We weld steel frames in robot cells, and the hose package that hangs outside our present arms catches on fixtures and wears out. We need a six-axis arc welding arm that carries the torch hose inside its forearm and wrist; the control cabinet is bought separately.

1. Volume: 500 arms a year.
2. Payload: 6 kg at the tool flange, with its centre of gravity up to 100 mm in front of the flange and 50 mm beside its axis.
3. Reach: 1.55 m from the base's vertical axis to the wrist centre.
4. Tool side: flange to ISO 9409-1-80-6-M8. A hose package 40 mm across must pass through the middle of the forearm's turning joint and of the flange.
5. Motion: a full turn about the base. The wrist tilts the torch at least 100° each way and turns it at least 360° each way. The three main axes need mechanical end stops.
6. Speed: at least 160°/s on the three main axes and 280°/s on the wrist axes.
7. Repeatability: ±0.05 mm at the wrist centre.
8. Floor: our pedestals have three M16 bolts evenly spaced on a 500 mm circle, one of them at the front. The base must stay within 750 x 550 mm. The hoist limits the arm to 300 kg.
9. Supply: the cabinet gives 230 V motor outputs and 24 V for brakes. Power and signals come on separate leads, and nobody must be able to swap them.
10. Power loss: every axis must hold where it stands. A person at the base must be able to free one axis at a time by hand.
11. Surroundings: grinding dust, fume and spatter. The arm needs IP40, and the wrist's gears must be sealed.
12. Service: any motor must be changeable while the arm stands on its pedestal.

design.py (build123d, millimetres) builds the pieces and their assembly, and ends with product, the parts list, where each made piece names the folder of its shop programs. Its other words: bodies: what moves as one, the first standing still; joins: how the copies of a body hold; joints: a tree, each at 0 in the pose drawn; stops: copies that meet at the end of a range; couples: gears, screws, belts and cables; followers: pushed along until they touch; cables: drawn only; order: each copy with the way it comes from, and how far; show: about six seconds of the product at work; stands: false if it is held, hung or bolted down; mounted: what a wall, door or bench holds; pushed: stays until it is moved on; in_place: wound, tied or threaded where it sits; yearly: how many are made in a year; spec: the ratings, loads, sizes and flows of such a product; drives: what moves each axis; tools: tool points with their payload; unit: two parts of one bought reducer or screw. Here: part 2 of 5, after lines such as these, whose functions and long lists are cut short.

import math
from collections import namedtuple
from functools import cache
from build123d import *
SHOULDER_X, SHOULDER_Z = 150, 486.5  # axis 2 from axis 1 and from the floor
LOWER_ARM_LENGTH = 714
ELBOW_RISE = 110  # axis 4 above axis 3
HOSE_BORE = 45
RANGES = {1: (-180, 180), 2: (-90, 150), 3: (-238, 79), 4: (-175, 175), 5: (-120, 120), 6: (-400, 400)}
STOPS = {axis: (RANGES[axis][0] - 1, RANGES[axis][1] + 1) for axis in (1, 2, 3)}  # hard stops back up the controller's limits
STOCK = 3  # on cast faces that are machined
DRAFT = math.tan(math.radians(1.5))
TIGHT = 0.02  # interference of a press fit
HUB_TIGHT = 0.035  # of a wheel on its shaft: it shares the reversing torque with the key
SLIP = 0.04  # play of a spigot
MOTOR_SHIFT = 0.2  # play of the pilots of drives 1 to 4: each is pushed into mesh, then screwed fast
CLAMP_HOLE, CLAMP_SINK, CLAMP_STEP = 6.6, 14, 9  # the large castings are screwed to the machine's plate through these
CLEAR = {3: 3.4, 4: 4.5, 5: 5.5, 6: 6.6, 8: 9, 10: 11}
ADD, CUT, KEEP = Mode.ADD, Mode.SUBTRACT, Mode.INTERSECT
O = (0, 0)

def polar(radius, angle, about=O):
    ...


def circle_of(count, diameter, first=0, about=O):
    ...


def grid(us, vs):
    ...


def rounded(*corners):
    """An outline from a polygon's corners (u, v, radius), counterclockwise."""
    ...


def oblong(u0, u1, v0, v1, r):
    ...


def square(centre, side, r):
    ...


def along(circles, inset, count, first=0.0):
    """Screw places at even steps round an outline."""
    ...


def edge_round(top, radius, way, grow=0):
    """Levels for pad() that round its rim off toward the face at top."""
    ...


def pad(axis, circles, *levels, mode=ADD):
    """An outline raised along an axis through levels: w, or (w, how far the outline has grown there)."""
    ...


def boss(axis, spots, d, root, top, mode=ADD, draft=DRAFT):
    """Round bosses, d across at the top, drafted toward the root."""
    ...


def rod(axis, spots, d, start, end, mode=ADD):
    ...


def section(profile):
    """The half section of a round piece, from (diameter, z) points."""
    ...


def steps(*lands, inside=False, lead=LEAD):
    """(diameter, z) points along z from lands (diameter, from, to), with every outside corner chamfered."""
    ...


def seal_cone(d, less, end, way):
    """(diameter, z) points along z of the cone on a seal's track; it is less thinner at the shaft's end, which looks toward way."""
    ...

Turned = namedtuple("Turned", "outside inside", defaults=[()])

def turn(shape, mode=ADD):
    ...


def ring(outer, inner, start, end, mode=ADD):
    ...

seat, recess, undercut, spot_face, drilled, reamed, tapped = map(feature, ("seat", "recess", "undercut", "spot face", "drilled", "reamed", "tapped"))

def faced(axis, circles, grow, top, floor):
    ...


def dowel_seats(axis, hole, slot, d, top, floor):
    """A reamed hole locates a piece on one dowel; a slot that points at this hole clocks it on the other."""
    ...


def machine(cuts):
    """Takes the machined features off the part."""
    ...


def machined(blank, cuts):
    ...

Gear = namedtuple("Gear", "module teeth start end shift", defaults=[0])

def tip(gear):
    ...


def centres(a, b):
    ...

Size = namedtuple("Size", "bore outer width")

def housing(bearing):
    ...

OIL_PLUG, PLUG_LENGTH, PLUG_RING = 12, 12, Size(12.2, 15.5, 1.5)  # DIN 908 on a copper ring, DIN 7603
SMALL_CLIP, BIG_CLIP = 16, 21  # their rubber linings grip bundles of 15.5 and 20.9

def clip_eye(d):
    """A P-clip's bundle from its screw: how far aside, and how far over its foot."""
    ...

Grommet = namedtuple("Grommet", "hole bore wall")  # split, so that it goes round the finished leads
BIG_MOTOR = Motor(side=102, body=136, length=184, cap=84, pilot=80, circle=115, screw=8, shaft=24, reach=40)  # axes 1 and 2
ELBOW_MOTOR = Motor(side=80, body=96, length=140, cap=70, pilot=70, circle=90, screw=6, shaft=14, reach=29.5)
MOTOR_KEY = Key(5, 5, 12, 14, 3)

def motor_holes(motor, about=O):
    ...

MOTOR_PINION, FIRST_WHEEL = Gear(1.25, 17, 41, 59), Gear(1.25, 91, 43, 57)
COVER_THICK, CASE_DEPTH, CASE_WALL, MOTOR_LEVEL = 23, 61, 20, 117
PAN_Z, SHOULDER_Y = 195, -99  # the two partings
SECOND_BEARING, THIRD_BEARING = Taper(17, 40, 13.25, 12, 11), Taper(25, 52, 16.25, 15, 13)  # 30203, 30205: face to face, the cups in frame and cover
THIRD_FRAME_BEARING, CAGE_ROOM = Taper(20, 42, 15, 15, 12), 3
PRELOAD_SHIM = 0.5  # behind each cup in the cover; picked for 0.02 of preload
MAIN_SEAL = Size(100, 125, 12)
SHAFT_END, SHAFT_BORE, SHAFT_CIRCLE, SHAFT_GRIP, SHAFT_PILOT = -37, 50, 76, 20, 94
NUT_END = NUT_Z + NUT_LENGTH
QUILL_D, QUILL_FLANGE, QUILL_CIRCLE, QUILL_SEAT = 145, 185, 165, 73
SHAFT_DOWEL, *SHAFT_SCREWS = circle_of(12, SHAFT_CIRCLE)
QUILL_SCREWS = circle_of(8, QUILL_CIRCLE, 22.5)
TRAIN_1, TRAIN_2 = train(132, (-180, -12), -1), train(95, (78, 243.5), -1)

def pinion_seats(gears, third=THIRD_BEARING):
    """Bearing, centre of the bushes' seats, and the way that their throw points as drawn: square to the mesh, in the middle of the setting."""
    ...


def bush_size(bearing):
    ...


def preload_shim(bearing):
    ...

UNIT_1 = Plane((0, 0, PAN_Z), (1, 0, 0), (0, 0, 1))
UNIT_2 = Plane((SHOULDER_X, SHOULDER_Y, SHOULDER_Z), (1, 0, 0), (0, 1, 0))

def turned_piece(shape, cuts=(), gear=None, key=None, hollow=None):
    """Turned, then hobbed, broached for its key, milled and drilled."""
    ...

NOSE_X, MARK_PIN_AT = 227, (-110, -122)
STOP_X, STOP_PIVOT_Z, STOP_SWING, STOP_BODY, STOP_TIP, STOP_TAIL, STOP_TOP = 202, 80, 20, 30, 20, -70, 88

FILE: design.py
# ================================================================ turning frame, with the cases of both gear units
def on_shoulder(spot):
    """A place of gear unit 2 as (x, z)."""
    return SHOULDER_X + spot[0], SHOULDER_Z - spot[1]


SHOULDER = (SHOULDER_X, SHOULDER_Z)
PAN_PLAN = [(0, 0, 141), (*TRAIN_1.third, 107), (*TRAIN_1.second, 83), (-232, -87, 15)]
CASE_PLAN = [(0, 0, 166), (72, 165, 91), (*TRAIN_2.third, 107)]  # in gear unit 2
FRAME_DECK, FRAME_SIDE, TOWER_BACK, CASE_BACK = 290, -102, -28, -10
MOTOR_1_Z, MOTOR_2_Y, MOTOR_2_AT = PAN_Z + MOTOR_LEVEL, SHOULDER_Y + MOTOR_LEVEL, on_shoulder(TRAIN_2.motor)
EYE_AT = (-3, 606)
PAN_SCREWS, CASE_SCREWS = along(PAN_PLAN, CASE_WALL / 2, 14, 0.1), along(CASE_PLAN, CASE_WALL / 2, 12, 0.2)
PAN_DOWELS, CASE_DOWELS = along(PAN_PLAN, CASE_WALL / 2, 14, 0.6)[3::7], along(CASE_PLAN, CASE_WALL / 2, 12, 0.7)[3::6]
PAN_CLAMPS = [along(PAN_PLAN, inset, 14, 0.6)[k] for k, inset in ((4, 9), (6, 11), (7, 11), (9, 11))]
CASE_CLAMPS = [along(CASE_PLAN, CASE_WALL / 2 - 1, 12, 0.7)[k] for k in (0, 2, 4, 7)]
PAN_JACKS, CASE_JACKS = along(PAN_PLAN, CASE_WALL / 2, 14, 0.6)[1::7], along(CASE_PLAN, CASE_WALL / 2, 12, 0.7)[5::6]  # two M8 screws in these threads lift a cover off
HOOD_PLAN = [(*SHOULDER, 88), (-60, 372, 40), (-92, FRAME_DECK - 20, 8), (62, FRAME_DECK - 20, 8)]
HOOD_Y, HOOD_WALL = 118, 4.5
HOOD_SCREWS = [polar(91, 15, SHOULDER), polar(91, 105, SHOULDER), (0, 479), (173, 375)]
HOOD_SEAT = SHOULDER_Y + QUILL_SEAT + 22
HOOD_LAND = Plane((0, HOOD_SEAT, FRAME_DECK + 1), (1, 0, 0), (0, -DRAFT, 1))  # slopes with the draft of the hood's lower edge
HOOD_SEAL_PLAN, HOOD_SEAL_WIDE, HOOD_SEAL_FREE, HOOD_GAP = (-102, 98, HOOD_Y + 1.5 - HOOD_SEAT), 14, 5, 3.5
PAN_PLUG, CASE_PLUGS = (-222, -50), [(0, -122), (112, 100), (88, 210)]
FILL_PLUG, FILL_PLUG_Z = (-135, 120), FRAME_DECK - 1
FRAME_CLIP, FRAME_CLIP_Y = (43, 441), 30  # a post for the harness


@cache
def frame_casting():
    roof = CASE_DEPTH + 22
    with BuildPart() as pan_room:
        pad(UNIT_1, PAN_PLAN, (-STOCK, -CASE_WALL), (CASE_DEPTH, -CASE_WALL - 1), (roof, -CASE_WALL - 16))
        pad(UNIT_1, oblong(20, 200, -200, 30, 5), CASE_DEPTH + 1, roof, mode=CUT)
        boss(UNIT_1, [O], QUILL_FLANGE + 16, roof, QUILL_SEAT - STOCK, CUT)
        for size, spot, _ in pinion_seats(TRAIN_1):
            boss(UNIT_1, [spot], bush_size(size).outer + 16, roof, CASE_DEPTH - STOCK, CUT)
        rod(UNIT_1, [O], QUILL_FLANGE + 5, 0, QUILL_SEAT - STOCK)
    with BuildPart() as case_room:
        pad(UNIT_2, CASE_PLAN, (-STOCK, -CASE_WALL), (roof - 10, -CASE_WALL - 1), (roof - 5, -CASE_WALL - 6))
        rod(UNIT_2, [TRAIN_2.second], tip(FIRST_WHEEL) + 8, -STOCK, CASE_DEPTH + 1)  # room round the first wheel
        pad("y", oblong(-60, 52, 340, 440, 12), TOWER_BACK - 10, 0, mode=CUT)
        boss(UNIT_2, [O], QUILL_FLANGE + 16, roof, QUILL_SEAT - STOCK, CUT)
        rod("z", [O], QUILL_D + 22, FRAME_DECK - 40, PAN_Z + NUT_END + 11, CUT)
        for size, spot, _ in pinion_seats(TRAIN_2):
            boss(UNIT_2, [spot], bush_size(size).outer + 16, roof, CASE_DEPTH - STOCK, CUT)
        boss("y", HOOD_SCREWS, 22, HOOD_SEAT, HOOD_SEAT - 23, CUT)
        rod(UNIT_2, [O], QUILL_FLANGE + 5, 0, QUILL_SEAT - STOCK)
    with BuildPart() as frame:
        pad("z", PAN_PLAN, PAN_Z - STOCK, (FRAME_DECK - 20, -1.5), (FRAME_DECK - 6, -7), (FRAME_DECK, -20))
        pad("x", rounded((-160, 207, 2), (FRAME_SIDE + 1, FRAME_DECK + 1, 2), (-160, FRAME_DECK + 1, 2)), -300, 200, mode=CUT)  # sloping shoulder
        pad("z", rounded((-243, FRAME_SIDE, 8), (-70, FRAME_SIDE, 4), (-70, -30, 4), (-108, -30, 4), (-108, 52, 10), (-243, 52, 10)), FRAME_DECK - 12, (MOTOR_1_Z - 9, -0.6), (MOTOR_1_Z - 3, -8))
        pad("z", square(TRAIN_1.motor, BIG_MOTOR.side + 6, 10), FRAME_DECK, MOTOR_1_Z + STOCK)
        pad("y", rounded((-86, FRAME_DECK - 10, 4), (90, FRAME_DECK - 10, 4), (20, 447, 4), (-82, 401, 12)), FRAME_SIDE + 1, TOWER_BACK)  # tower over axis 1
        pad(UNIT_2, CASE_PLAN, (-40, 16), (-STOCK, 3), mode=CUT)
        pad(UNIT_2, CASE_PLAN, -STOCK, 30, (CASE_BACK - SHOULDER_Y - 7, -1.5), (CASE_BACK - SHOULDER_Y - 2, -3.5), (CASE_BACK - SHOULDER_Y, -8.5))
        pad("y", [(*EYE_AT, 34), (30, 520, 20), (75, 620, 20)], TOWER_BACK - 22, TOWER_BACK - 3)  # lifting eye
        rod("y", [EYE_AT], 34, TOWER_BACK - 22, TOWER_BACK, CUT)
        pad("y", [(*MOTOR_2_AT, 62)], (-78, -14), (-68, -3), (-58, 0), CASE_BACK + 12)
        pad("y", square(MOTOR_2_AT, BIG_MOTOR.side + 6, 12), CASE_BACK - 4, MOTOR_2_Y + STOCK)
        boss(UNIT_2, [O], QUILL_FLANGE + 18, CASE_DEPTH, QUILL_SEAT + 22)
        pad("y", HOOD_PLAN, (TOWER_BACK - 8, 2), (HOOD_SEAT, 1))  # land for the cable hood
        pad(HOOD_LAND, oblong(HOOD_SEAL_PLAN[0] - 1, HOOD_SEAL_PLAN[1] + 1, -20, HOOD_SEAL_PLAN[2] + 1, 15), (-42, -20), -8, 0)
        boss("y", [(192, 345)], 48, CASE_BACK - 2, 0)
        boss("y", HOOD_SCREWS, 20, TOWER_BACK - 5, HOOD_SEAT)
        boss("y", [FRAME_CLIP], 18, HOOD_SEAT - 1, FRAME_CLIP_Y)
        add(pan_room.part, mode=CUT)
        add(case_room.part, mode=CUT)
        rod("z", [O], QUILL_D + 5, FRAME_DECK - 2, PAN_Z + NUT_END + 3, CUT)
        pad("y", oblong(-42, 42, PAN_Z + NUT_END - 5, 430, 12), TOWER_BACK, HOOD_SEAT, mode=CUT)  # room for the harness to bend
        for unit, gears in ((UNIT_1, TRAIN_1), (UNIT_2, TRAIN_2)):
            rod(unit, [O], QUILL_D - 2 * STOCK, CASE_DEPTH, QUILL_SEAT + 23, CUT)
            rod(unit, [gears.motor], BIG_MOTOR.pilot - 2 * STOCK, CASE_DEPTH + 22, MOTOR_LEVEL + STOCK, CUT)
            rod(unit, [gears.motor], 36, MOTOR_PINION.start - 5, MOTOR_LEVEL, CUT)
    return frame.part


def bush_seats(unit, gears, third, top, way):
    """The seats of both pinion shafts' bushes; the cups stop on their floors, which are relieved under the cones."""
    cuts = []
    for size, spot, _ in pinion_seats(gears, third):
        floor, relief = top + way * (size.width + PRELOAD_SHIM * (way < 0)), CAGE_ROOM if size is THIRD_FRAME_BEARING else 1
        cuts += [seat(unit, [spot], bush_size(size).outer, top, floor), recess(unit, [spot], preload_shim(size).bore, floor, floor + way * relief)]
    return cuts


def case_cuts(unit, plan, gears, screws, dowels, clamps, through):
    return [drilled(unit, clamps, CLAMP_STEP, -STOCK, through - 70), drilled(unit, clamps, CLAMP_HOLE, through - 70, through),
            faced(unit, plan, 2.5, -STOCK, 0),
            recess(unit, [O], QUILL_FLANGE + 3, QUILL_SEAT - STOCK, QUILL_SEAT, QUILL_D - 2 * STOCK), seat(unit, [O], QUILL_D, QUILL_SEAT, QUILL_SEAT + 25, QUILL_D - 2 * STOCK),
            *[recess(unit, [spot], bush_size(size).outer + 20, CASE_DEPTH - STOCK, CASE_DEPTH) for size, spot, _ in pinion_seats(gears)], *bush_seats(unit, gears, THIRD_FRAME_BEARING, CASE_DEPTH, 1),
            tapped(unit, screws, 8, 0, 20), reamed(unit, dowels, 8, 0, 12), tapped(unit, QUILL_SCREWS, 8, QUILL_SEAT, QUILL_SEAT + 15),
            faced(unit, square(gears.motor, BIG_MOTOR.side + 12, 11), 0, MOTOR_LEVEL + STOCK, MOTOR_LEVEL),
            seat(unit, [gears.motor], BIG_MOTOR.pilot + MOTOR_SHIFT, MOTOR_LEVEL, MOTOR_LEVEL - 5, BIG_MOTOR.pilot - 2 * STOCK),
            tapped(unit, motor_holes(BIG_MOTOR, gears.motor), BIG_MOTOR.screw, MOTOR_LEVEL, MOTOR_LEVEL - 16)]


FRAME_CUTS = [*case_cuts(UNIT_1, PAN_PLAN, TRAIN_1, PAN_SCREWS, PAN_DOWELS, PAN_CLAMPS, FRAME_DECK - PAN_Z + 5), *case_cuts(UNIT_2, CASE_PLAN, TRAIN_2, CASE_SCREWS, CASE_DOWELS, CASE_CLAMPS, CASE_BACK - SHOULDER_Y + 4),
              tapped("y", HOOD_SCREWS, 6, HOOD_SEAT, HOOD_SEAT - 14), tapped("y", [FRAME_CLIP], 6, FRAME_CLIP_Y, FRAME_CLIP_Y - 11),
              recess("z", [FILL_PLUG], 20, FRAME_DECK, FILL_PLUG_Z), tapped("z", [FILL_PLUG], OIL_PLUG, FILL_PLUG_Z, FILL_PLUG_Z - 15)]


def make_turning_frame():
    return machined(frame_casting(), FRAME_CUTS)


def gear_cover_casting(unit, plan, gears, crown, lugs):
    with BuildPart() as cover:
        pad(unit, plan, STOCK, *crown)
        pad(unit, plan, (STOCK, -CASE_WALL - 2), (-3, -CASE_WALL - 10), (10 - COVER_THICK, -CASE_WALL - 42), mode=CUT)
        boss(unit, [O], MAIN_SEAL.outer + 18, 8 - COVER_THICK, STOCK)
        for size, spot, _ in pinion_seats(gears):
            boss(unit, [spot], bush_size(size).outer + 16, 8 - COVER_THICK, STOCK)
        for spot, d, top in lugs:
            boss(unit, [spot], d, -12, top)
        pad(unit, [(0, 0, MAIN_SEAL.bore / 2 + 3)], (-COVER_THICK, 0), (STOCK, 0.8), mode=CUT)
    return cover.part


def gear_cover_cuts(unit, plan, gears, screws, dowels, clamps, jacks, grip, sink, plugs, plug_level):
    return [drilled(unit, clamps, CLAMP_HOLE, STOCK, -COVER_THICK), drilled(unit, clamps, CLAMP_SINK, STOCK, -4.5),
            faced(unit, plan, 14, STOCK, 0), *bush_seats(unit, gears, THIRD_BEARING, 0, -1), tapped(unit, jacks, 8, 0, -COVER_THICK - 3),
            seat(unit, [O], MAIN_SEAL.outer, 0, 3 - COVER_THICK, MAIN_SEAL.bore + 6), *dowel_seats(unit, *dowels[::-1], 8, 0, -8), drilled(unit, screws, CLEAR[8], 0, -COVER_THICK),
            spot_face(unit, screws, sink, -COVER_THICK - 2, -grip), spot_face(unit, plugs, 20, plug_level - 8, plug_level), tapped(unit, plugs, OIL_PLUG, plug_level, 3.5)]


PAN_GRIP, CASE_GRIP, PAN_PLUG_LEVEL, CASE_PLUG_LEVEL = 15, 10, -COVER_THICK - 12, -COVER_THICK + 5
PAN_LUG_Z, PAN_LUG_HALF = 145, 9.5  # the lug that meets the stop pin; its flanks lean as the tipped pin does
# Both ends of axis 2 bring the lower arm against one rubber damper, on a post of the cover
DAMPER_AT, DAMPER_POST, DAMPER_D, DAMPER_ENDS = polar(123, 90 + sum(RANGES[2]) / 2), 38, 56, (-26, -58)
PAN_CUTS = [*gear_cover_cuts(UNIT_1, PAN_PLAN, TRAIN_1, PAN_SCREWS, PAN_DOWELS, PAN_CLAMPS, PAN_JACKS, PAN_GRIP, 15, [PAN_PLUG], PAN_PLUG_LEVEL),
            spot_face(UNIT_1, [MARK_PIN_AT], 26, -COVER_THICK - 2, -COVER_THICK), tapped(UNIT_1, [MARK_PIN_AT], 8, -COVER_THICK, -COVER_THICK + 16)]
SHOULDER_COVER_CUTS = [*gear_cover_cuts(UNIT_2, CASE_PLAN, TRAIN_2, CASE_SCREWS, CASE_DOWELS, CASE_CLAMPS, CASE_JACKS, CASE_GRIP, 22, CASE_PLUGS, CASE_PLUG_LEVEL),
                       tapped(UNIT_2, [DAMPER_AT], 6, DAMPER_ENDS[1], DAMPER_ENDS[1] + 14)]


@cache
def pan_casting():
    root = PAN_Z - COVER_THICK + 1
    with BuildPart() as pan:
        add(gear_cover_casting(UNIT_1, PAN_PLAN, TRAIN_1, [(4 - COVER_THICK, -0.6), (-COVER_THICK, -4)], [(PAN_PLUG, 19, PAN_PLUG_LEVEL - 2)]))
        pad(UNIT_1, [(*MARK_PIN_AT, 12), (MARK_PIN_AT[0], MARK_PIN_AT[1] + 14, 12)], (STOCK, 0.8), (-COVER_THICK - 2, 0))
        pad("z", oblong(-STOP_X - 9, -STOP_X + 9, -PAN_LUG_HALF, PAN_LUG_HALF, 2), PAN_LUG_Z, (root, (root - PAN_LUG_Z) * math.tan(math.radians(STOP_SWING))))
    return pan.part


@cache
def shoulder_cover_casting():
    crown = [(-9, -0.4), (-12, -3), (-16.5, -18), (-20.5, -38), (-COVER_THICK, -62)]
    with BuildPart() as cover:
        add(gear_cover_casting(UNIT_2, CASE_PLAN, TRAIN_2, crown, [(DAMPER_AT, DAMPER_POST, DAMPER_ENDS[1])]))
        boss(UNIT_2, [DAMPER_AT], DAMPER_POST + 4, -13, -1)
    return cover.part


def make_gear_pan():
    return machined(pan_casting(), PAN_CUTS)


def make_shoulder_cover():
    return machined(shoulder_cover_casting(), SHOULDER_COVER_CUTS)


BUFFER_SLEEVE, BUFFER_COLLAR, BUFFER_FLOOR = Size(6.4, 9, 3), Size(6.4, 13, 1), 3.4  # a rubber piece's screw clamps through this sleeve


def make_shoulder_damper():
    """A cap; its rim lies on z = 0."""
    deep = DAMPER_ENDS[0] - DAMPER_ENDS[1]
    with BuildPart() as damper:
        turn(Turned([(DAMPER_D, 0), (DAMPER_D - 0.7, deep), (DAMPER_D - 7, deep + BUFFER_FLOOR)]))
        boss("z", [O], DAMPER_POST, 0, deep, CUT)
        rod("z", [O], BUFFER_SLEEVE.outer + 0.2, deep, deep + BUFFER_FLOOR, CUT)
    return damper.part


HOOD_GRIP, HOOD_GROMMET = 18, Grommet(32, 12, HOOD_WALL)  # the motors' plugs pass through its hole
HOOD_GLANDS = [(-45, 330), (45, 330)]  # the leads of motors 1 and 2 leave here


@cache
def hood_casting():
    """The cable hood over the ends of both quills, open toward the case; its lower edge stands on a foam seal."""
    rim = HOOD_SEAT
    with BuildPart() as hood:
        pad("y", HOOD_PLAN, (rim - STOCK, 1), *edge_round(HOOD_Y, 12, 1, -2))
        pad("y", HOOD_PLAN, (rim - STOCK, -1.5 - HOOD_WALL), *edge_round(HOOD_Y - HOOD_WALL, 7, 1, -3 - HOOD_WALL), mode=CUT)
        boss("y", HOOD_SCREWS, 19, rim - STOCK, rim + HOOD_GRIP + 2)
        boss("y", [(143, 429)], 20, HOOD_Y - 1, HOOD_Y + 3)
        pad(HOOD_LAND, oblong(-200, 300, -20, 150, 1), -80, HOOD_GAP, mode=CUT)
    return hood.part


HOOD_CUTS = [drilled("y", HOOD_SCREWS, CLEAR[6], HOOD_SEAT - STOCK, HOOD_SEAT + HOOD_GRIP + 3), drilled("y", HOOD_SCREWS, CLAMP_SINK, HOOD_SEAT - STOCK, HOOD_SEAT + 4.5),
             faced("y", HOOD_PLAN, 26, HOOD_SEAT - STOCK, HOOD_SEAT), spot_face("y", HOOD_SCREWS, 12, HOOD_Y, HOOD_SEAT + HOOD_GRIP), recess("y", HOOD_GLANDS, HOOD_GROMMET.hole, HOOD_Y, HOOD_Y - HOOD_WALL - 1)]


def make_cable_hood():
    return machined(hood_casting(), HOOD_CUTS)


def make_hood_seal():
    (left, right, front), wide = HOOD_SEAL_PLAN, HOOD_SEAL_WIDE
    with BuildPart() as seal:
        pad("z", rounded((left, 0.3, 1), (left + wide, 0.3, 1), (left + wide, front - wide, 3), (right - wide, front - wide, 3), (right - wide, 0.3, 1), (right, 0.3, 1), (right, front, 14), (left, front, 14)), 0, HOOD_SEAL_FREE)
    return seal.part


# ================================================================ lower arm; its origin lies on axis 2
ARM_WALL, ARM_PARTING = 8, -153
ARM_OUTER, ARM_INNER, ARM_KNEES = (-237, -178), (-128, -95), (160, 544)  # (at the shoulder, at the elbow)
ARM_HUBS, ARM_WAIST, ELBOW_HUB_Y = (79, 68), 55, -86
ARM_TOP = (0, LOWER_ARM_LENGTH)
CAP_SEATS, CAP_DS, CAP_HEIGHT, CAP_SKIRT = (130, 120), (144, 127), 9, 13
ARM_BOSSES = [(x, z, y) for z, y in ((278, -226), (425, -203)) for x in (-37, 37)]  # M8, for the user's equipment
LOWER_SEAT_Y, UPPER_SEAT_Y, UPPER_GRIP = SHOULDER_Y + SHAFT_END, -90, 16
REDUCER_OUTPUT, REDUCER_OUTPUT_CIRCLE = 90, 68
ELBOW_DOWEL, *ELBOW_HUB_SCREWS = circle_of(10, REDUCER_OUTPUT_CIRCLE)
ARM_CLAMPS = circle_of(2, 112, 90) + circle_of(2, 104, 90, ARM_TOP)
BUFFER_AT, BUFFER_SIZE, BUFFER_X = (-134, 574), (62, 66, 11), 56  # the pad on the arm's front; axis 3 ends on the damper under the hub
# The gear cover's lug meets a rubber ring on an oval post at both ends; behind the post the wall is as thick as the hub's
ELBOW_DAMPER_R, ELBOW_DAMPER_D, ELBOW_DAMPER_HIGH, ELBOW_DAMPER_WALL = 96, 32, 10, 4
ELBOW_DAMPER_PLAN = [(0, reach - ELBOW_DAMPER_R, reach * ELBOW_DAMPER_D / 2 / ELBOW_DAMPER_R) for reach in (84, ELBOW_DAMPER_R)]  # its flanks point at axis 3, as the lug's do
ELBOW_DAMPER_AT = (0, LOWER_ARM_LENGTH - ELBOW_DAMPER_R)
ELBOW_POST_ROOT, ELBOW_POST_FLARE, ELBOW_POST_BACKING = Plane((0, ARM_INNER[1], ELBOW_DAMPER_AT[1]), (1, 0, 0), (0, 1, 0)), 2, 100
# Hardened rings spread the hub screws' preload over the aluminium
HUB_GROMMET = Grommet(32, 18, 5)

HUB_RINGS = [Size(HUB_GROMMET.hole, d, HUB_GROMMET.wall) for d in (96, 88)]
DUST_RINGS = (Size(102, 150, 5), Size(91, 132, 2))  # rubber, in the gaps of axes 2 and 3
ARM_DISC_Z = 316
HUB_FLOORS = (LOWER_SEAT_Y - SHAFT_GRIP - 2, UPPER_SEAT_Y - UPPER_GRIP - 2)
ARM_CLIP, ARM_EARTH = (-clip_eye(SMALL_CLIP)[0], 56), (24, 52)  # the harness is held in the lower hub, and twists from there up to the elbow
ARM_SIDE = [(0, 0, ARM_HUBS[0]), (ARM_HUBS[0] - 403, ARM_KNEES[0] - 10, 400), (ARM_WAIST + 600, ARM_KNEES[1] + 20, -600), (ARM_WAIST + 20, LOWER_ARM_LENGTH - 47, -20), (*ARM_TOP, ARM_HUBS[1])]
ARM_SIDE += [(-u, v, r) for u, v, r in ARM_SIDE[3:0:-1]]


def arm_shape(inset):
    """Where the drafted side view and the cranked front view overlap."""
    low, high = -ARM_HUBS[0] - 20, LOWER_ARM_LENGTH + ARM_HUBS[1] + 20
    front = rounded((ARM_INNER[0] - inset, low, 1), (ARM_INNER[0] - inset, ARM_KNEES[0] + 30, 300), (ARM_INNER[1] - inset, ARM_KNEES[1] - 55, 300), (ARM_INNER[1] - inset, high, 1),
                    (ARM_OUTER[1] + inset, high, 1), (ARM_OUTER[1] + inset, ARM_KNEES[1], 400), (ARM_OUTER[0] + inset, ARM_KNEES[0], 400), (ARM_OUTER[0] + inset, low, 1))
    with BuildPart() as shape:
        pad("y", ARM_SIDE, *([(-250, -inset - 1), (-80, -inset - 1)] if inset else [(-250, -1.7), (ARM_PARTING, 0), (-80, -1.3)]))
        pad("x", front, -100, 100, mode=KEEP)
        broad = [face for face in shape.faces() if abs(face.normal_at().Y) > 0.9]
        rims = [edge for face in broad for edge in face.edges() if sum(edge.is_same(other) for f in broad for other in f.edges()) == 1]
        fillet(rims, 4 if inset else 5)
    return shape.part


def elbow_post(root, mode=ADD):
    """Flared at its root."""
    levels = ((-1, ELBOW_POST_FLARE), (0, ELBOW_POST_FLARE), (ELBOW_POST_FLARE, 0.2), (ELBOW_DAMPER_HIGH, 0))
    pad(root, ELBOW_DAMPER_PLAN, *[(w, grow - ELBOW_DAMPER_WALL) for w, grow in levels], mode=mode)


@cache
def arm_outside():
    with BuildPart() as arm:
        add(arm_shape(0))
        boss("y", [ARM_TOP], 2 * ARM_HUBS[1] - 4, ARM_INNER[1] - 6, ELBOW_HUB_Y)
        for x, z, y in ARM_BOSSES:
            boss("y", [(x, z)], 23, y + 14, y)
        boss("y", [(0, ARM_DISC_Z)], 76, -121, -108)
        elbow_post(ELBOW_POST_ROOT)
        pad("y", oblong(45, BUFFER_X + 2, BUFFER_AT[1] - 36, BUFFER_AT[1] + 36, 2), (BUFFER_AT[0] - 34, -0.4), (ARM_PARTING, 0), (BUFFER_AT[0] + 33, -1))
    return arm.part


@cache
def arm_room():
    with BuildPart() as room:
        add(arm_shape(ARM_WALL))
        boss("y", [O], 2 * ARM_HUBS[0], ARM_INNER[0], HUB_FLOORS[0], CUT)
        boss("y", [ARM_TOP], 2 * ARM_HUBS[1], ARM_INNER[1], HUB_FLOORS[1], CUT)
        boss("y", [ELBOW_DAMPER_AT], ELBOW_POST_BACKING, ARM_INNER[1], HUB_FLOORS[1], CUT)
        for x, z, y in ARM_BOSSES:
            boss("y", [(x, z)], 20, y, y + 24, CUT)
        rod("x", [BUFFER_AT], 20, BUFFER_X - 18, BUFFER_X, CUT)
        for spot, d, outer in zip((O, ARM_TOP), CAP_SEATS, ARM_OUTER):
            rod("y", [spot], d - 3, outer - 1, outer + ARM_WALL + 1)
            rod("y", [spot], d + 3, outer + ARM_WALL, outer + CAP_SKIRT + 2)
        rod("y", [O], SHAFT_BORE + 2, ARM_PARTING - 20, ARM_INNER[0] + 1)
        rod("y", [ARM_TOP], 40, ARM_PARTING, ELBOW_HUB_Y + 1)
    return room.part


ELBOW_HUB_SPOTS = [(u, LOWER_ARM_LENGTH + v) for u, v in ELBOW_HUB_SCREWS]
ARM_CUTS = [drilled("y", ARM_CLAMPS[:2], CLAMP_HOLE, ARM_INNER[0], ARM_PARTING - 8), drilled("y", ARM_CLAMPS[2:], CLAMP_HOLE, ELBOW_HUB_Y, -112),
            seat("y", [O], SHAFT_PILOT, ARM_INNER[0], LOWER_SEAT_Y, SHAFT_BORE), seat("y", [ARM_TOP], REDUCER_OUTPUT, ELBOW_HUB_Y, UPPER_SEAT_Y, 38),
            *[seat("y", [spot], d, outer, outer + ARM_WALL + 1, d - 3) for spot, d, outer in zip((O, ARM_TOP), CAP_SEATS, ARM_OUTER)],
            *[recess("y", [spot], size.outer + 1, y, y + 2, 40) for spot, size, y in zip((O, ARM_TOP), HUB_RINGS, HUB_FLOORS)],
            drilled("y", SHAFT_SCREWS, CLEAR[10], LOWER_SEAT_Y, LOWER_SEAT_Y - SHAFT_GRIP - 1), drilled("y", ELBOW_HUB_SPOTS, CLEAR[8], UPPER_SEAT_Y, UPPER_SEAT_Y - UPPER_GRIP - 1),
            reamed("y", [SHAFT_DOWEL], 8, LOWER_SEAT_Y, LOWER_SEAT_Y - 12), reamed("y", [(ELBOW_DOWEL[0], LOWER_ARM_LENGTH)], 8, UPPER_SEAT_Y, UPPER_SEAT_Y - 10),
            *[tapped("y", [(x, z)], 8, y, y + 15) for x, z, y in ARM_BOSSES], tapped("x", [BUFFER_AT], 6, BUFFER_X + 2, BUFFER_X - 12),
            tapped("y", [ARM_CLIP], 6, HUB_FLOORS[0], HUB_FLOORS[0] + 11), tapped("y", [ARM_EARTH], 5, HUB_FLOORS[0], HUB_FLOORS[0] + 11)]


def make_lower_arm():
    with BuildPart() as arm:
        add(arm_outside())
        add(arm_room(), mode=CUT)
        machine(ARM_CUTS)
    return arm.part


def flat_ring(size, holes=(), d=0):
    with BuildPart() as part:
        with BuildSketch():
            Circle(size.outer / 2)
            Circle(size.bore / 2, mode=CUT)
            for hole in holes:
                with Locations(hole):
                    Circle(d / 2, mode=CUT)
        extrude(amount=size.width)
    return part.part


def make_shoulder_ring():
    return flat_ring(HUB_RINGS[0], SHAFT_SCREWS, CLEAR[10])


def make_elbow_ring():
    return flat_ring(HUB_RINGS[1], ELBOW_HUB_SCREWS, CLEAR[8])


def make_shoulder_dust_ring():
    return flat_ring(DUST_RINGS[0])


def make_elbow_dust_ring():
    return flat_ring(DUST_RINGS[1])


def make_elbow_damper():
    with BuildPart() as damper:
        pad("z", ELBOW_DAMPER_PLAN, 0, (ELBOW_DAMPER_HIGH, -0.15))
        elbow_post("z", CUT)
    return damper.part


CAP_WALL, CAP_BARB = 2.5, 0.6


def cap_profile(hub):
    """A dished cap whose skirt snaps behind the hub's wall; its rim lies on z = 0."""
    d, skirt, top = CAP_DS[hub], CAP_SEATS[hub], CAP_HEIGHT - CAP_WALL
    return [(0, CAP_HEIGHT), (d - 4, CAP_HEIGHT), (d - 0.4, CAP_HEIGHT - 1.8), (d, 0), (d - 3, 0), (d - 3.6, top), (skirt + 0.15, top), (skirt, 0), (skirt - 0.16, -ARM_WALL - 0.1),
            (skirt + 2 * CAP_BARB, -ARM_WALL - 0.8), (skirt - 1.2, -CAP_SKIRT), (skirt - 3.4, -CAP_SKIRT), (skirt - 4, top), (0, top)]


def make_shoulder_cap():
    with BuildPart() as cap:
        revolve(section(cap_profile(0)), Axis.Z)
    return cap.part


def make_elbow_cap():
    with BuildPart() as cap:
        revolve(section(cap_profile(1)), Axis.Z)
    return cap.part


def make_elbow_buffer():
    wide, high, thick = BUFFER_SIZE
    with BuildPart() as buffer:
        pad("z", oblong(-wide / 2, wide / 2, -high / 2, high / 2, 6), 0, (thick - 4, -0.3), (thick, -5))
        pad("z", [(0, 0, 7)], BUFFER_FLOOR, (thick, 0.5), mode=CUT)
        rod("z", [O], BUFFER_SLEEVE.outer + 0.2, 0, thick, CUT)
    return buffer.part


def make_buffer_sleeve():
    with BuildPart() as sleeve:
        ring(BUFFER_SLEEVE.outer, BUFFER_SLEEVE.bore, 0, BUFFER_SLEEVE.width)
        ring(BUFFER_COLLAR.outer, BUFFER_COLLAR.bore, BUFFER_SLEEVE.width, BUFFER_SLEEVE.width + BUFFER_COLLAR.width)
    return sleeve.part


# ================================================================ elbow; its origin lies on axis 3
AXIS_4 = (0, ELBOW_RISE)
ELBOW_PLAN = [(0, 0, 112), (-151, -42, 16), (-128, -97, 18), (5, -22, 108)]
ELBOW_PARTING, ELBOW_RIM, ELBOW_CROWN = -58, -67, -83
ELBOW_SCREWS = [polar(100, a) for a in (8, 45, 90, 140)] + [(-110, 2), (-151, -42), (-128, -97), (-48, -109), (30, -115), (92, -62)]
ELBOW_PLUGS, ELBOW_CLAMPS = [(-112, -52), (88, -30)], [(-145, -72), (-8, -117), (60, -101), (-92, 34)]
ELBOW_DOWELS = [polar(100, 68), (-84, -110)]
BAY_PLAN = rounded((38, -97, 14), (38, 84, 8), (-84, 61, 24), (-142, -18, 30), (-164, -90, 30), (-130, -156, 26), (-62, -165, 30))
BAY_TOP, BAY_WALL, BAY_GRIP = 156, 4.5, 12
BAY_SCREWS = [(44, -60), (-12, -139), (-96, -168), (-120, 24)]
# The motor cover is notched over the gearbox's sleeve and the barrel's tail. A wall of the housing fills the notch, and foam tape on its edge closes the gap
BAY_NOTCH, BAY_NOTCH_TOP, BAY_GAP, TAPE_WIDE, TAPE_FREE = oblong(-4.5, 60, -28.5, 95, 6), 102.5, 3.5, 10, 5
MOTOR_3_GEAR, REDUCER_GEAR = Gear(1.5, 40, -30, -16), Gear(1.5, 80, 0, 12)
MOTOR_3_AT, REDUCER_RATIO = polar(centres(MOTOR_3_GEAR, REDUCER_GEAR), 225), 63
REDUCER_BODY, REDUCER_FLANGE, REDUCER_CIRCLE, REDUCER_BORE = 128, 156, 142, 36
REDUCER_SEAT, REDUCER_BACK, REDUCER_INPUT = -68, -34, -30  # along y
REDUCER_SCREWS, REDUCER_GEAR_SCREWS = circle_of(12, REDUCER_CIRCLE, 15), circle_of(6, 48)
CABLE_SEAL = Size(34, 46, 7)
# The elbow's leads are gripped in a grommet over axis 3, the wrist's again in the upper arm; one bracket serves both
BRACKET_THICK, BRACKET_HALF, BRACKET_HOLES, BRACKET_POST = 2, 13, (33, 48), 3
ELBOW_GROMMET, WRIST_GROMMET = Grommet(20, 15, BRACKET_THICK), Grommet(20, 11, BRACKET_THICK)
ELBOW_POSTS = [(0, -reach) for reach in BRACKET_HOLES]
# Drive 4: a geared motor, 32 to 1, and a spur pair, 2.5 to 1
# The gearbox is of size 64, with a flange output; it is screwed on from behind, and comes out with its pinion through the pilot's bore.
MOTOR_4_GEAR, AXIS_4_GEAR, GEARBOX_4_RATIO = Gear(2, 28, 98, 116), Gear(2, 70, 98, 116), 32
MOTOR_4_AT = polar(centres(MOTOR_4_GEAR, AXIS_4_GEAR), -60, AXIS_4)
GEARBOX_4_X, GEARBOX_4_LENGTH, GEARBOX_4_BODY, GEARBOX_4_FLANGE, GEARBOX_4_GRIP, GEARBOX_4_PILOT = 80, 50, 70, 86, 4, 64
OUTPUT_4_X, OUTPUT_4_D, OUTPUT_4_RECESS, PINION_4_GRIP = GEARBOX_4_X + 16, 40, 20, 13
GEARBOX_4_HOLES, PINION_4_SCREWS = circle_of(8, 79, 22.5), circle_of(8, 31.5)
GEARBOX_4_SCREWS = [(MOTOR_4_AT[0] + u, MOTOR_4_AT[1] + v) for u, v in GEARBOX_4_HOLES]
# Axis 4 turns in one preloaded crossed roller bearing. A steel ring clamps its outer ring in the barrel cover, the upper arm its inner ring on the shaft
AXIS_4_BEARING, AXIS_4_BEARING_X, AXIS_4_ABUTMENTS, CLAMP_GAP = Size(100, 140, 16), 124, (110, 129), 0.15
BEARING_4_END = AXIS_4_BEARING_X + AXIS_4_BEARING.width
BEARING_CLAMP_D, BEARING_CLAMP_THICK, BEARING_CLAMP_GRIP, BEARING_CLAMP_SCREWS = 157, 7, 3, circle_of(12, 149, 15)
BARREL_X, BARREL_D, TAIL_D, TAIL_WALL = (50, 118), 188, 124, 8
BARREL_PLAN = [(*AXIS_4, BARREL_D / 2), (-24, -2, 9), (*MOTOR_4_AT, 49)]
TUBE_X, SHAFT_4_END, SHAFT_4_BORE, SHAFT_4_CIRCLE = (148, 288), 146, 76, 88
BARREL_SCREWS = [polar(85, a, AXIS_4) for a in (60, 98, 168, 205)] + [(-14, 12), (88, 43)]
BARREL_DOWELS = [polar(84.5, a, AXIS_4) for a in (25, 185)]
LABEL_ANGLE, LABEL_FLAT = 140, 89  # the flat for the rating plate
FEEDER_PAD, FEEDER_SCREWS = ELBOW_RISE + 88, [(72, 14), (104, 14)]  # M6, for the wire feeder's bracket
SHAFT_4_DOWEL, *SHAFT_4_SCREWS = circle_of(9, SHAFT_4_CIRCLE)
LINER_D, LINER_SPIGOT, TUBE_WALL = 56, 52, 10
# The wrist's four leads cross axis 4 between the hose liner and a sleeve, which both stand still with the elbow; the sleeve's end wall holds each in a notch
SLEEVE_D, SLEEVE_BORE, SLEEVE_X, SLEEVE_SEAT_X, SLEEVE_END_WALL = 74, 68, (76, 172), 85, 6
SLEEVE_FLANGE_D, SLEEVE_FLANGE_X, SLEEVE_SCREWS = 92, SLEEVE_SEAT_X + 2.5, circle_of(3, 84, 90)  # their heads lie behind those of the shaft's screws
SLEEVE_NOTCH_R, SLEEVE_NOTCH, SLEEVE_NOTCH_ANGLES = 30.3, 5, range(-88, -40, 13)


def label_flat():
    return [(*polar(across, LABEL_ANGLE + 90, polar(LABEL_FLAT + out, LABEL_ANGLE, AXIS_4)), 6) for out, across in ((6, 40), (6, -40), (30, 0))]


def bay_notch(inset, mode):
    """The motor cover's notch, or with an inset what stands in it."""
    pad("y", BAY_NOTCH, (-STOCK, 1 - inset), (BAY_NOTCH_TOP - inset, -1 - inset), mode=mode)


@cache
def elbow_casting():
    with BuildPart() as wall:
        pad("y", BAY_PLAN, (-2, 1), (BAY_NOTCH_TOP, -1))
        bay_notch(BAY_GAP, KEEP)
        pad("y", oblong(-20, 25, -40, 70, 6), -STOCK, BAY_NOTCH_TOP, mode=CUT)
    with BuildPart() as elbow:
        pad("x", [(*AXIS_4, TAIL_D / 2)], (0, -9), (3, -3), (10, 0), BARREL_X[0] + 1)
        pad("x", [(*AXIS_4, BARREL_D / 2)], (BARREL_X[0], -14), (BARREL_X[0] + 4, -5), (BARREL_X[0] + 14, -0.5), (90, -0.5))
        pad("x", BARREL_PLAN, 84, BARREL_X[1] + STOCK)
        pad("x", [(*MOTOR_4_AT, BARREL_PLAN[2][2] - 0.1), (0, MOTOR_4_AT[1], 38)], 25, 85)  # sleeve round the gearbox of axis 4
        add(wall.part)  # fills the notch of the motor cover
        pad("x", label_flat(), (98, -5), 104, BARREL_X[1] + STOCK, mode=CUT)
        pad("x", oblong(-52, -24, ELBOW_RISE + 82, ELBOW_RISE + 110, 4), (96, -3), 101, BARREL_X[1] + STOCK, mode=CUT)  # notch for the zero gauge
        boss("y", [(108, ELBOW_RISE + 16)], 10, 6 - BARREL_D / 2, -BARREL_D / 2 - 0.5)
        boss("z", FEEDER_SCREWS, 20, FEEDER_PAD - 12, FEEDER_PAD + 6)
        pad("y", ELBOW_PLAN, (-110, 6), (ELBOW_PARTING - STOCK, 3), mode=CUT)
        pad("y", ELBOW_PLAN, ELBOW_PARTING - STOCK, (-10, -1.5), (-1, -5))
        pad("y", BAY_PLAN, -11, 0)
        pad("y", square(MOTOR_3_AT, ELBOW_MOTOR.side + 4, 9), -5, STOCK)
        pad("y", [(0, 0, 79), (-122, -50, 18), (-104, -80, 18), (0, -24, 79)], ELBOW_PARTING - STOCK, (-48, -0.5), (-30, -10), (-11, -12), mode=CUT)
        pad("y", [(70, ELBOW_PLUGS[1][1], 9), (*ELBOW_PLUGS[1], 9)], ELBOW_PARTING - STOCK, (-46, -0.4), mode=CUT)  # channel to the upper oil plug
        rod("y", BAY_SCREWS, 20, -16, 0)  # these bosses keep the threads out of the oil
        rod("y", motor_holes(ELBOW_MOTOR, MOTOR_3_AT), 15, -16, 0)
        boss("y", ELBOW_POSTS, 11, -1, BRACKET_POST)
        rod("y", [MOTOR_3_AT], ELBOW_MOTOR.pilot - 8, -40, STOCK, CUT)
        rod("y", [O], CABLE_SEAL.bore + 3, -12, 1, CUT)
        rod("x", [AXIS_4], LINER_D + 2, -90, 0, CUT)
        rod("x", [AXIS_4], LINER_SPIGOT - 2 * STOCK, -1, TAIL_WALL + 1, CUT)
        rod("x", [AXIS_4], SHAFT_4_BORE, TAIL_WALL, SLEEVE_X[0], CUT)
        pad("x", [(*polar(60, angle, AXIS_4), 20) for angle in (-10, 30, 70, 110, 150)] + [(-35, ELBOW_RISE - 10, 20)], (60, -6), 66, SLEEVE_X[0], mode=CUT)  # cored out behind the sleeve's seat
        rod("x", [AXIS_4], SLEEVE_D - 2 * STOCK, SLEEVE_X[0] - 1, OUTPUT_4_X, CUT)
        rod("x", [AXIS_4], 108, SLEEVE_SEAT_X + 1.5, OUTPUT_4_X + 1, CUT)
        rod("x", [AXIS_4], tip(AXIS_4_GEAR) + 6, OUTPUT_4_X - 1, BARREL_X[1] + STOCK, CUT)
        rod("x", [MOTOR_4_AT], tip(MOTOR_4_GEAR) + 7, OUTPUT_4_X - 1, BARREL_X[1] + STOCK, CUT)
        rod("x", [MOTOR_4_AT], GEARBOX_4_PILOT - 2 * STOCK, 0, OUTPUT_4_X, CUT)
        rod("x", [MOTOR_4_AT], GEARBOX_4_FLANGE + 2.5, -1, GEARBOX_4_X - 1.5, CUT)
        pad("z", oblong(TAIL_WALL, 23, 1, 24, 5), 40, 85, mode=CUT)  # way for the wrist's leads
        pad("z", oblong(TAIL_WALL + 1, 50, 1, 23, 5), 62, 90, mode=CUT)
    return elbow.part


ELBOW_CUTS = [drilled("y", ELBOW_CLAMPS, CLAMP_HOLE, ELBOW_PARTING - STOCK, 1), tapped("z", FEEDER_SCREWS, 6, FEEDER_PAD + 6, FEEDER_PAD - 4),
              faced("y", ELBOW_PLAN, 2.5, ELBOW_PARTING - STOCK, ELBOW_PARTING), tapped("y", ELBOW_SCREWS, 6, ELBOW_PARTING, ELBOW_PARTING + 14),
              reamed("y", ELBOW_DOWELS, 6, ELBOW_PARTING, ELBOW_PARTING + 10), reamed("x", BARREL_DOWELS, 8, BARREL_X[1], BARREL_X[1] - 11),
              faced("y", square(MOTOR_3_AT, ELBOW_MOTOR.side + 8, 11), 0, STOCK, 0), seat("y", [MOTOR_3_AT], ELBOW_MOTOR.pilot + MOTOR_SHIFT, 0, MOTOR_3_GEAR.start - 3, ELBOW_MOTOR.pilot - 8),
              seat("y", [O], CABLE_SEAL.outer, 0, -CABLE_SEAL.width, CABLE_SEAL.bore + 3),
              tapped("y", motor_holes(ELBOW_MOTOR, MOTOR_3_AT), ELBOW_MOTOR.screw, 0, -9.6), tapped("y", BAY_SCREWS, 5, 0, -10), tapped("y", ELBOW_POSTS, 4, BRACKET_POST, BRACKET_POST - 7.5),
              faced("x", BARREL_PLAN, 12, BARREL_X[1] + STOCK, BARREL_X[1]),
              recess("x", [AXIS_4], SLEEVE_FLANGE_D + 2, SLEEVE_SEAT_X + 1.5, SLEEVE_SEAT_X, SLEEVE_D - 2 * STOCK), seat("x", [AXIS_4], SLEEVE_D, SLEEVE_SEAT_X, SLEEVE_X[0] - 1, SLEEVE_D - 2 * STOCK),
              tapped("x", [(u, ELBOW_RISE + v) for u, v in SLEEVE_SCREWS], 3, SLEEVE_SEAT_X, SLEEVE_X[0] - 1.5),
              recess("x", [AXIS_4], LINER_SPIGOT, TAIL_WALL, -1, LINER_SPIGOT - 2 * STOCK), tapped("x", BARREL_SCREWS, 6, BARREL_X[1], BARREL_X[1] - 15),
              seat("x", [MOTOR_4_AT], GEARBOX_4_PILOT + MOTOR_SHIFT, OUTPUT_4_X - 1, GEARBOX_4_X - 2, GEARBOX_4_PILOT - 2 * STOCK),
              undercut("x", [MOTOR_4_AT], GEARBOX_4_FLANGE + 1.5, GEARBOX_4_X - STOCK, GEARBOX_4_X, GEARBOX_4_PILOT), tapped("x", GEARBOX_4_SCREWS, 4, GEARBOX_4_X, GEARBOX_4_X + 9.5)]


def make_elbow_housing():
    return machined(elbow_casting(), ELBOW_CUTS)


ELBOW_GRIP, ELBOW_PLUG_Y, ELBOW_LUG_Y = 13, -76, -93


def elbow_lug():
    """The sector that the damper leaves free between the stops of axis 3."""
    half = math.degrees(math.asin(ELBOW_DAMPER_D / 2 / ELBOW_DAMPER_R))
    first, last = STOPS[3][1] - 90 + half, STOPS[3][0] + 270 - half
    return rounded((*polar(80, first), 2), (*polar(108, first), 3), (*polar(109.5, (first + last) / 2), 40), (*polar(108, last), 3), (*polar(80, last), 2))


@cache
def elbow_cover_casting():
    with BuildPart() as cover:
        pad("y", ELBOW_PLAN, ELBOW_PARTING + STOCK, (ELBOW_RIM + 2, -0.3), (ELBOW_RIM, -2.5))
        pad("y", [(0, 0, 84)], (ELBOW_RIM + 1, 6), (ELBOW_CROWN + 3, 0), (ELBOW_CROWN, -8))
        for angle in (22, 68, 115, 160, 182, 212, 235, 265, 305):
            pad("y", [(*polar(72, angle), 3.5), (*polar(103, angle), 3.5)], (ELBOW_RIM + 1, 1), (ELBOW_CROWN + 5, 0))
        boss("y", ELBOW_SCREWS, 18, ELBOW_RIM + 1, ELBOW_PARTING - ELBOW_GRIP - 2)
        boss("y", ELBOW_PLUGS, 27, ELBOW_RIM + 1, ELBOW_PLUG_Y - 2)
        pad("y", elbow_lug(), (ELBOW_RIM + 1, 0.6), ELBOW_LUG_Y)
        boss("y", [polar(83, angle) for angle in (40, 92)], 10, ELBOW_RIM + 1, ELBOW_CROWN + 0.5)
        pad("y", [(0, 0, REDUCER_BODY / 2 - STOCK)], ELBOW_CROWN, (ELBOW_PARTING + STOCK, 0.8), mode=CUT)
    return cover.part


ELBOW_COVER_CUTS = [drilled("y", ELBOW_SCREWS, CLEAR[6], ELBOW_PARTING + STOCK, ELBOW_CROWN + 5), drilled("y", [ELBOW_SCREWS[k] for k in (1, 3, 6, 8)], CLAMP_SINK, ELBOW_PARTING + STOCK, ELBOW_PARTING - 4.5),
                    faced("y", ELBOW_PLAN, 14, ELBOW_PARTING + STOCK, ELBOW_PARTING), recess("y", [O], REDUCER_FLANGE + 1, ELBOW_PARTING, REDUCER_SEAT, REDUCER_BODY - 2 * STOCK),
                    seat("y", [O], REDUCER_BODY, REDUCER_SEAT, ELBOW_CROWN - 0.5, REDUCER_BODY - 2 * STOCK), tapped("y", REDUCER_SCREWS, 6, REDUCER_SEAT, REDUCER_SEAT - 10),
                    *dowel_seats("y", *ELBOW_DOWELS, 6, ELBOW_PARTING, ELBOW_PARTING - 5),
                    spot_face("y", ELBOW_SCREWS[:1], 13, ELBOW_LUG_Y, ELBOW_PARTING - ELBOW_GRIP), spot_face("y", ELBOW_SCREWS[1:], 13, ELBOW_CROWN, ELBOW_PARTING - ELBOW_GRIP),
                    spot_face("y", ELBOW_PLUGS, 20, ELBOW_CROWN, ELBOW_PLUG_Y), tapped("y", ELBOW_PLUGS, OIL_PLUG, ELBOW_PLUG_Y, ELBOW_PARTING + 4.5)]


def make_elbow_gear_cover():
    return machined(elbow_cover_casting(), ELBOW_COVER_CUTS)


@cache
def bay_cover_casting():
    with BuildPart() as cover:
        pad("y", BAY_PLAN, -STOCK, *edge_round(BAY_TOP, 14, 1, -3))
        boss("y", BAY_SCREWS, 19, -STOCK, BAY_GRIP + 2)
        pad("y", BAY_PLAN, (-STOCK, -BAY_WALL), *edge_round(BAY_TOP - BAY_WALL, 10, 1, -3 - BAY_WALL), mode=CUT)
        bay_notch(0, CUT)
    return cover.part


BAY_COVER_CUTS = [faced("y", BAY_PLAN, 28, -STOCK, 0), spot_face("y", BAY_SCREWS, 10, BAY_GRIP + 2, BAY_GRIP), drilled("y", BAY_SCREWS, CLEAR[5], 0, BAY_GRIP + 1)]


def make_motor_cover():
    return machined(bay_cover_casting(), BAY_COVER_CUTS)


def make_cover_tape():
    """As it is stuck on: flush with the wall's outside, and bent over its corners."""
    levels, squeeze = ((0, 0.75), (BAY_NOTCH_TOP + TAPE_FREE, -1.5)), TAPE_FREE - BAY_GAP
    with BuildPart() as tape:
        pad("y", BAY_PLAN, *levels)
        pad("y", [(u - TAPE_WIDE, v - 1.2 * TAPE_WIDE, r) for u, v, r in BAY_PLAN], *levels, mode=CUT)
        pad("y", BAY_NOTCH, (-STOCK, squeeze + 1), *edge_round(BAY_NOTCH_TOP + squeeze, TAPE_FREE, 1, squeeze - 1), mode=KEEP)
        bay_notch(BAY_GAP, CUT)
    return tape.part


NOSE_4_END, NOSE_4_GRIP = BEARING_4_END + 2, 17


@cache
def barrel_cover_casting():
    with BuildPart() as cover:
        pad("x", BARREL_PLAN, BARREL_X[1] - STOCK, (NOSE_4_END - 3, -0.6), (NOSE_4_END, -3))
        pad("x", rounded((-33, -18, 4), (26, -18, 4), (26, 50, 4), (-60, 60, 4)), BARREL_X[1] - STOCK, (NOSE_4_END, -0.7))  # covers the pinion's side
        pad("x", label_flat(), BARREL_X[1] - STOCK, (NOSE_4_END, 0.7), mode=CUT)
        pad("x", oblong(-52, -24, ELBOW_RISE + 82, ELBOW_RISE + 110, 4), BARREL_X[1] - STOCK, (NOSE_4_END, 0.7), mode=CUT)
        pad("x", oblong(-22, -1, ELBOW_RISE + 80, ELBOW_RISE + 99, 3), BARREL_X[1] - STOCK, (NOSE_4_END + 4, -0.8))  # block for the zero gauge
        pad("x", [(*AXIS_4, AXIS_4_ABUTMENTS[1] / 2 - STOCK)], NOSE_4_END, (BARREL_X[1] - STOCK, 0.8), mode=CUT)
    return cover.part


BARREL_COVER_CUTS = [drilled("x", BARREL_SCREWS, CLEAR[6], BARREL_X[1] - STOCK, NOSE_4_END + 4), drilled("x", BARREL_SCREWS[::2], CLAMP_SINK - 2, BARREL_X[1] - STOCK, BARREL_X[1] + 4.5),
                     spot_face("x", BARREL_SCREWS, 11, NOSE_4_END + 4, BARREL_X[1] + NOSE_4_GRIP), faced("x", BARREL_PLAN, 16, BARREL_X[1] - STOCK, BARREL_X[1]), *dowel_seats("x", *BARREL_DOWELS, 8, BARREL_X[1], BARREL_X[1] + 8),
                     recess("x", [AXIS_4], BEARING_CLAMP_D + 1, NOSE_4_END, BEARING_4_END - CLAMP_GAP, 120), seat("x", [AXIS_4], housing(AXIS_4_BEARING), BEARING_4_END - CLAMP_GAP, AXIS_4_BEARING_X, 120),
                     recess("x", [AXIS_4], AXIS_4_ABUTMENTS[1], AXIS_4_BEARING_X, BARREL_X[1] - 0.5, 120),
                     tapped("x", [(u, ELBOW_RISE + v) for u, v in BEARING_CLAMP_SCREWS], 4, BEARING_4_END - CLAMP_GAP, BEARING_4_END - 11)]


def make_barrel_cover():
    return machined(barrel_cover_casting(), BARREL_COVER_CUTS)


# Round pieces of the elbow; z is the axis that they turn about
SHAFT_4 = Turned(steps((tip(AXIS_4_GEAR), AXIS_4_GEAR.start, AXIS_4_GEAR.end), (AXIS_4_ABUTMENTS[0], AXIS_4_GEAR.end, AXIS_4_BEARING_X), (AXIS_4_BEARING.bore + TIGHT / 2, AXIS_4_BEARING_X, BEARING_4_END - 0.5),
                       (AXIS_4_BEARING.bore - SLIP, BEARING_4_END - 0.5, SHAFT_4_END)), steps((SHAFT_4_BORE, AXIS_4_GEAR.start, SHAFT_4_END), inside=True, lead=1))
SHAFT_4_CUTS = [drilled("z", SHAFT_4_SCREWS, CLEAR[6], SHAFT_4_END, AXIS_4_GEAR.start - 1), reamed("z", [SHAFT_4_DOWEL], 6, SHAFT_4_END, SHAFT_4_END - 9)]
BEARING_CLAMP = Turned(steps((BEARING_CLAMP_D, BEARING_4_END, BEARING_4_END + BEARING_CLAMP_THICK)), steps((AXIS_4_ABUTMENTS[1], BEARING_4_END, BEARING_4_END + BEARING_CLAMP_THICK), inside=True))
BEARING_CLAMP_CUTS = [spot_face("z", BEARING_CLAMP_SCREWS, 9, BEARING_4_END + BEARING_CLAMP_THICK, BEARING_4_END + BEARING_CLAMP_GRIP), drilled("z", BEARING_CLAMP_SCREWS, CLEAR[4], BEARING_4_END + BEARING_CLAMP_THICK, BEARING_4_END - 1)]
MOTOR_4_BLANK = Turned(steps((OUTPUT_4_RECESS - TIGHT, OUTPUT_4_X - 3, OUTPUT_4_X), (OUTPUT_4_D + 2, OUTPUT_4_X, MOTOR_4_GEAR.start), (tip(MOTOR_4_GEAR), MOTOR_4_GEAR.start, MOTOR_4_GEAR.end)))
MOTOR_4_CUTS = [spot_face("z", PINION_4_SCREWS, 9.5, MOTOR_4_GEAR.end, OUTPUT_4_X + PINION_4_GRIP), drilled("z", PINION_4_SCREWS, CLEAR[5], OUTPUT_4_X + PINION_4_GRIP, OUTPUT_4_X - 1)]
MOTOR_3_BLANK = Turned(steps((tip(MOTOR_3_GEAR), MOTOR_3_GEAR.start, MOTOR_3_GEAR.end)), steps((MOTOR_KEY.shaft + TIGHT, MOTOR_3_GEAR.start, MOTOR_3_GEAR.end), inside=True))
REDUCER_GEAR_BLANK = Turned(steps((tip(REDUCER_GEAR), REDUCER_GEAR.start, REDUCER_GEAR.end)), steps((REDUCER_BORE + 2, REDUCER_GEAR.start, REDUCER_GEAR.end), inside=True))
REDUCER_GEAR_CUTS = [drilled("z", REDUCER_GEAR_SCREWS, CLEAR[4], REDUCER_GEAR.end, -1)]
CABLE_TUBE = Turned(steps((REDUCER_BORE + HUB_TIGHT, UPPER_SEAT_Y, UPPER_SEAT_Y + 12), (CABLE_SEAL.bore, UPPER_SEAT_Y + 12, 0), lead=0.4)[:-2] + seal_cone(CABLE_SEAL.bore, 3, 0, 1),
                    steps((28, UPPER_SEAT_Y, 0), inside=True, lead=0.8))
LINER_BARB = [(LINER_SPIGOT + out, x) for out, x in ((-1.6, -3.5), (-0.6, -3), (0.9, -0.9), (0.9, -0.3), (0, -0.3), (0, TAIL_WALL + 0.5))]  # snaps through the tail's wall
LINER = Turned(LINER_BARB + steps((LINER_D, LINER_BARB[-1][1], TUBE_X[1]), lead=0.5), steps((HOSE_BORE, LINER_BARB[0][1], TUBE_X[1]), inside=True, lead=1.2))
SLEEVE = Turned(steps((SLEEVE_D - 2 * SLIP, SLEEVE_X[0], SLEEVE_SEAT_X), (SLEEVE_FLANGE_D, SLEEVE_SEAT_X, SLEEVE_FLANGE_X), (SLEEVE_D, SLEEVE_FLANGE_X, SLEEVE_X[1])),
                steps((SLEEVE_BORE, SLEEVE_X[0], SLEEVE_X[1] - SLEEVE_END_WALL), (LINER_D + 0.1, SLEEVE_X[1] - SLEEVE_END_WALL, SLEEVE_X[1]), inside=True))
SLEEVE_CUTS = [spot_face("z", [polar(SLEEVE_NOTCH_R, angle) for angle in SLEEVE_NOTCH_ANGLES], SLEEVE_NOTCH, SLEEVE_X[1], SLEEVE_X[1] - SLEEVE_END_WALL - 0.5),
               drilled("z", SLEEVE_SCREWS, CLEAR[3], SLEEVE_SEAT_X, SLEEVE_FLANGE_X + 1)]


def make_axis_4_shaft():
    return turned_piece(SHAFT_4, SHAFT_4_CUTS, AXIS_4_GEAR)


def make_axis_4_pinion():
    return turned_piece(MOTOR_4_BLANK, MOTOR_4_CUTS, MOTOR_4_GEAR)


def make_bearing_clamp():
    return turned_piece(BEARING_CLAMP, BEARING_CLAMP_CUTS)


def make_axis_3_pinion():
    return turned_piece(MOTOR_3_BLANK, (), MOTOR_3_GEAR, MOTOR_KEY)


def make_axis_3_wheel():
    return turned_piece(REDUCER_GEAR_BLANK, REDUCER_GEAR_CUTS, REDUCER_GEAR)


def make_cable_tube():
    return turned_piece(CABLE_TUBE)


def make_hose_liner():
    return turned_piece(LINER)


def make_lead_sleeve():
    return turned_piece(SLEEVE, SLEEVE_CUTS)


def make_lead_bracket():
    with BuildPart() as bracket:
        with BuildSketch():
            with Locations(((BRACKET_HOLES[1] + 6 - BRACKET_HALF - 1) / 2, 0)):
                RectangleRounded(BRACKET_HOLES[1] + 6 + BRACKET_HALF + 1, 2 * BRACKET_HALF, 6)
            Circle(ELBOW_GROMMET.hole / 2, mode=CUT)
            with Locations(*grid(BRACKET_HOLES, (0,))):
                Circle(CLEAR[4] / 2, mode=CUT)
        extrude(amount=BRACKET_THICK)
    return bracket.part

def make_cycloid_case():
    with BuildPart() as case:
        turn(Turned([(REDUCER_BODY - SLIP, ELBOW_CROWN), (REDUCER_BODY - SLIP, REDUCER_SEAT), (REDUCER_FLANGE, REDUCER_SEAT), (REDUCER_FLANGE, ELBOW_PARTING), (REDUCER_BODY, ELBOW_PARTING), (REDUCER_BODY, REDUCER_BACK)],
                    [(104.1, ELBOW_CROWN), (104.1, -70), (114.1, -70), (114.1, -44), (56.1, -44), (56.1, REDUCER_BACK)]))
        rod("z", REDUCER_SCREWS, CLEAR[6], REDUCER_SEAT, ELBOW_PARTING, CUT)
    return case.part


def make_cycloid_output():
    """Carrier, with the discs and the main bearings."""
    with BuildPart() as carrier:
        turn(Turned([(REDUCER_OUTPUT - SLIP, UPPER_SEAT_Y), (REDUCER_OUTPUT - SLIP, ELBOW_CROWN - 1), (104, ELBOW_CROWN - 1), (104, -69.95), (114, -69.95), (114, -44.05)],
                    [(REDUCER_BORE, UPPER_SEAT_Y), (REDUCER_BORE, -74), (56.1, -74), (56.1, -44.05)]))
        rod("z", ELBOW_HUB_SCREWS, 8, UPPER_SEAT_Y, UPPER_SEAT_Y + 16, CUT)
        rod("z", [ELBOW_DOWEL], 8, UPPER_SEAT_Y, UPPER_SEAT_Y + 11, CUT)
    return carrier.part


def make_cycloid_input():
    with BuildPart() as shaft:
        ring(56, REDUCER_BORE + 2, -73.95, REDUCER_INPUT)
        ring(REDUCER_BORE + 2 - SLIP, REDUCER_BORE, REDUCER_INPUT - 1, REDUCER_INPUT + 4)
        ring(40, REDUCER_BORE, -73.95, REDUCER_INPUT)
        rod("z", REDUCER_GEAR_SCREWS, 4, REDUCER_INPUT - 10, REDUCER_INPUT, CUT)
    return shaft.part
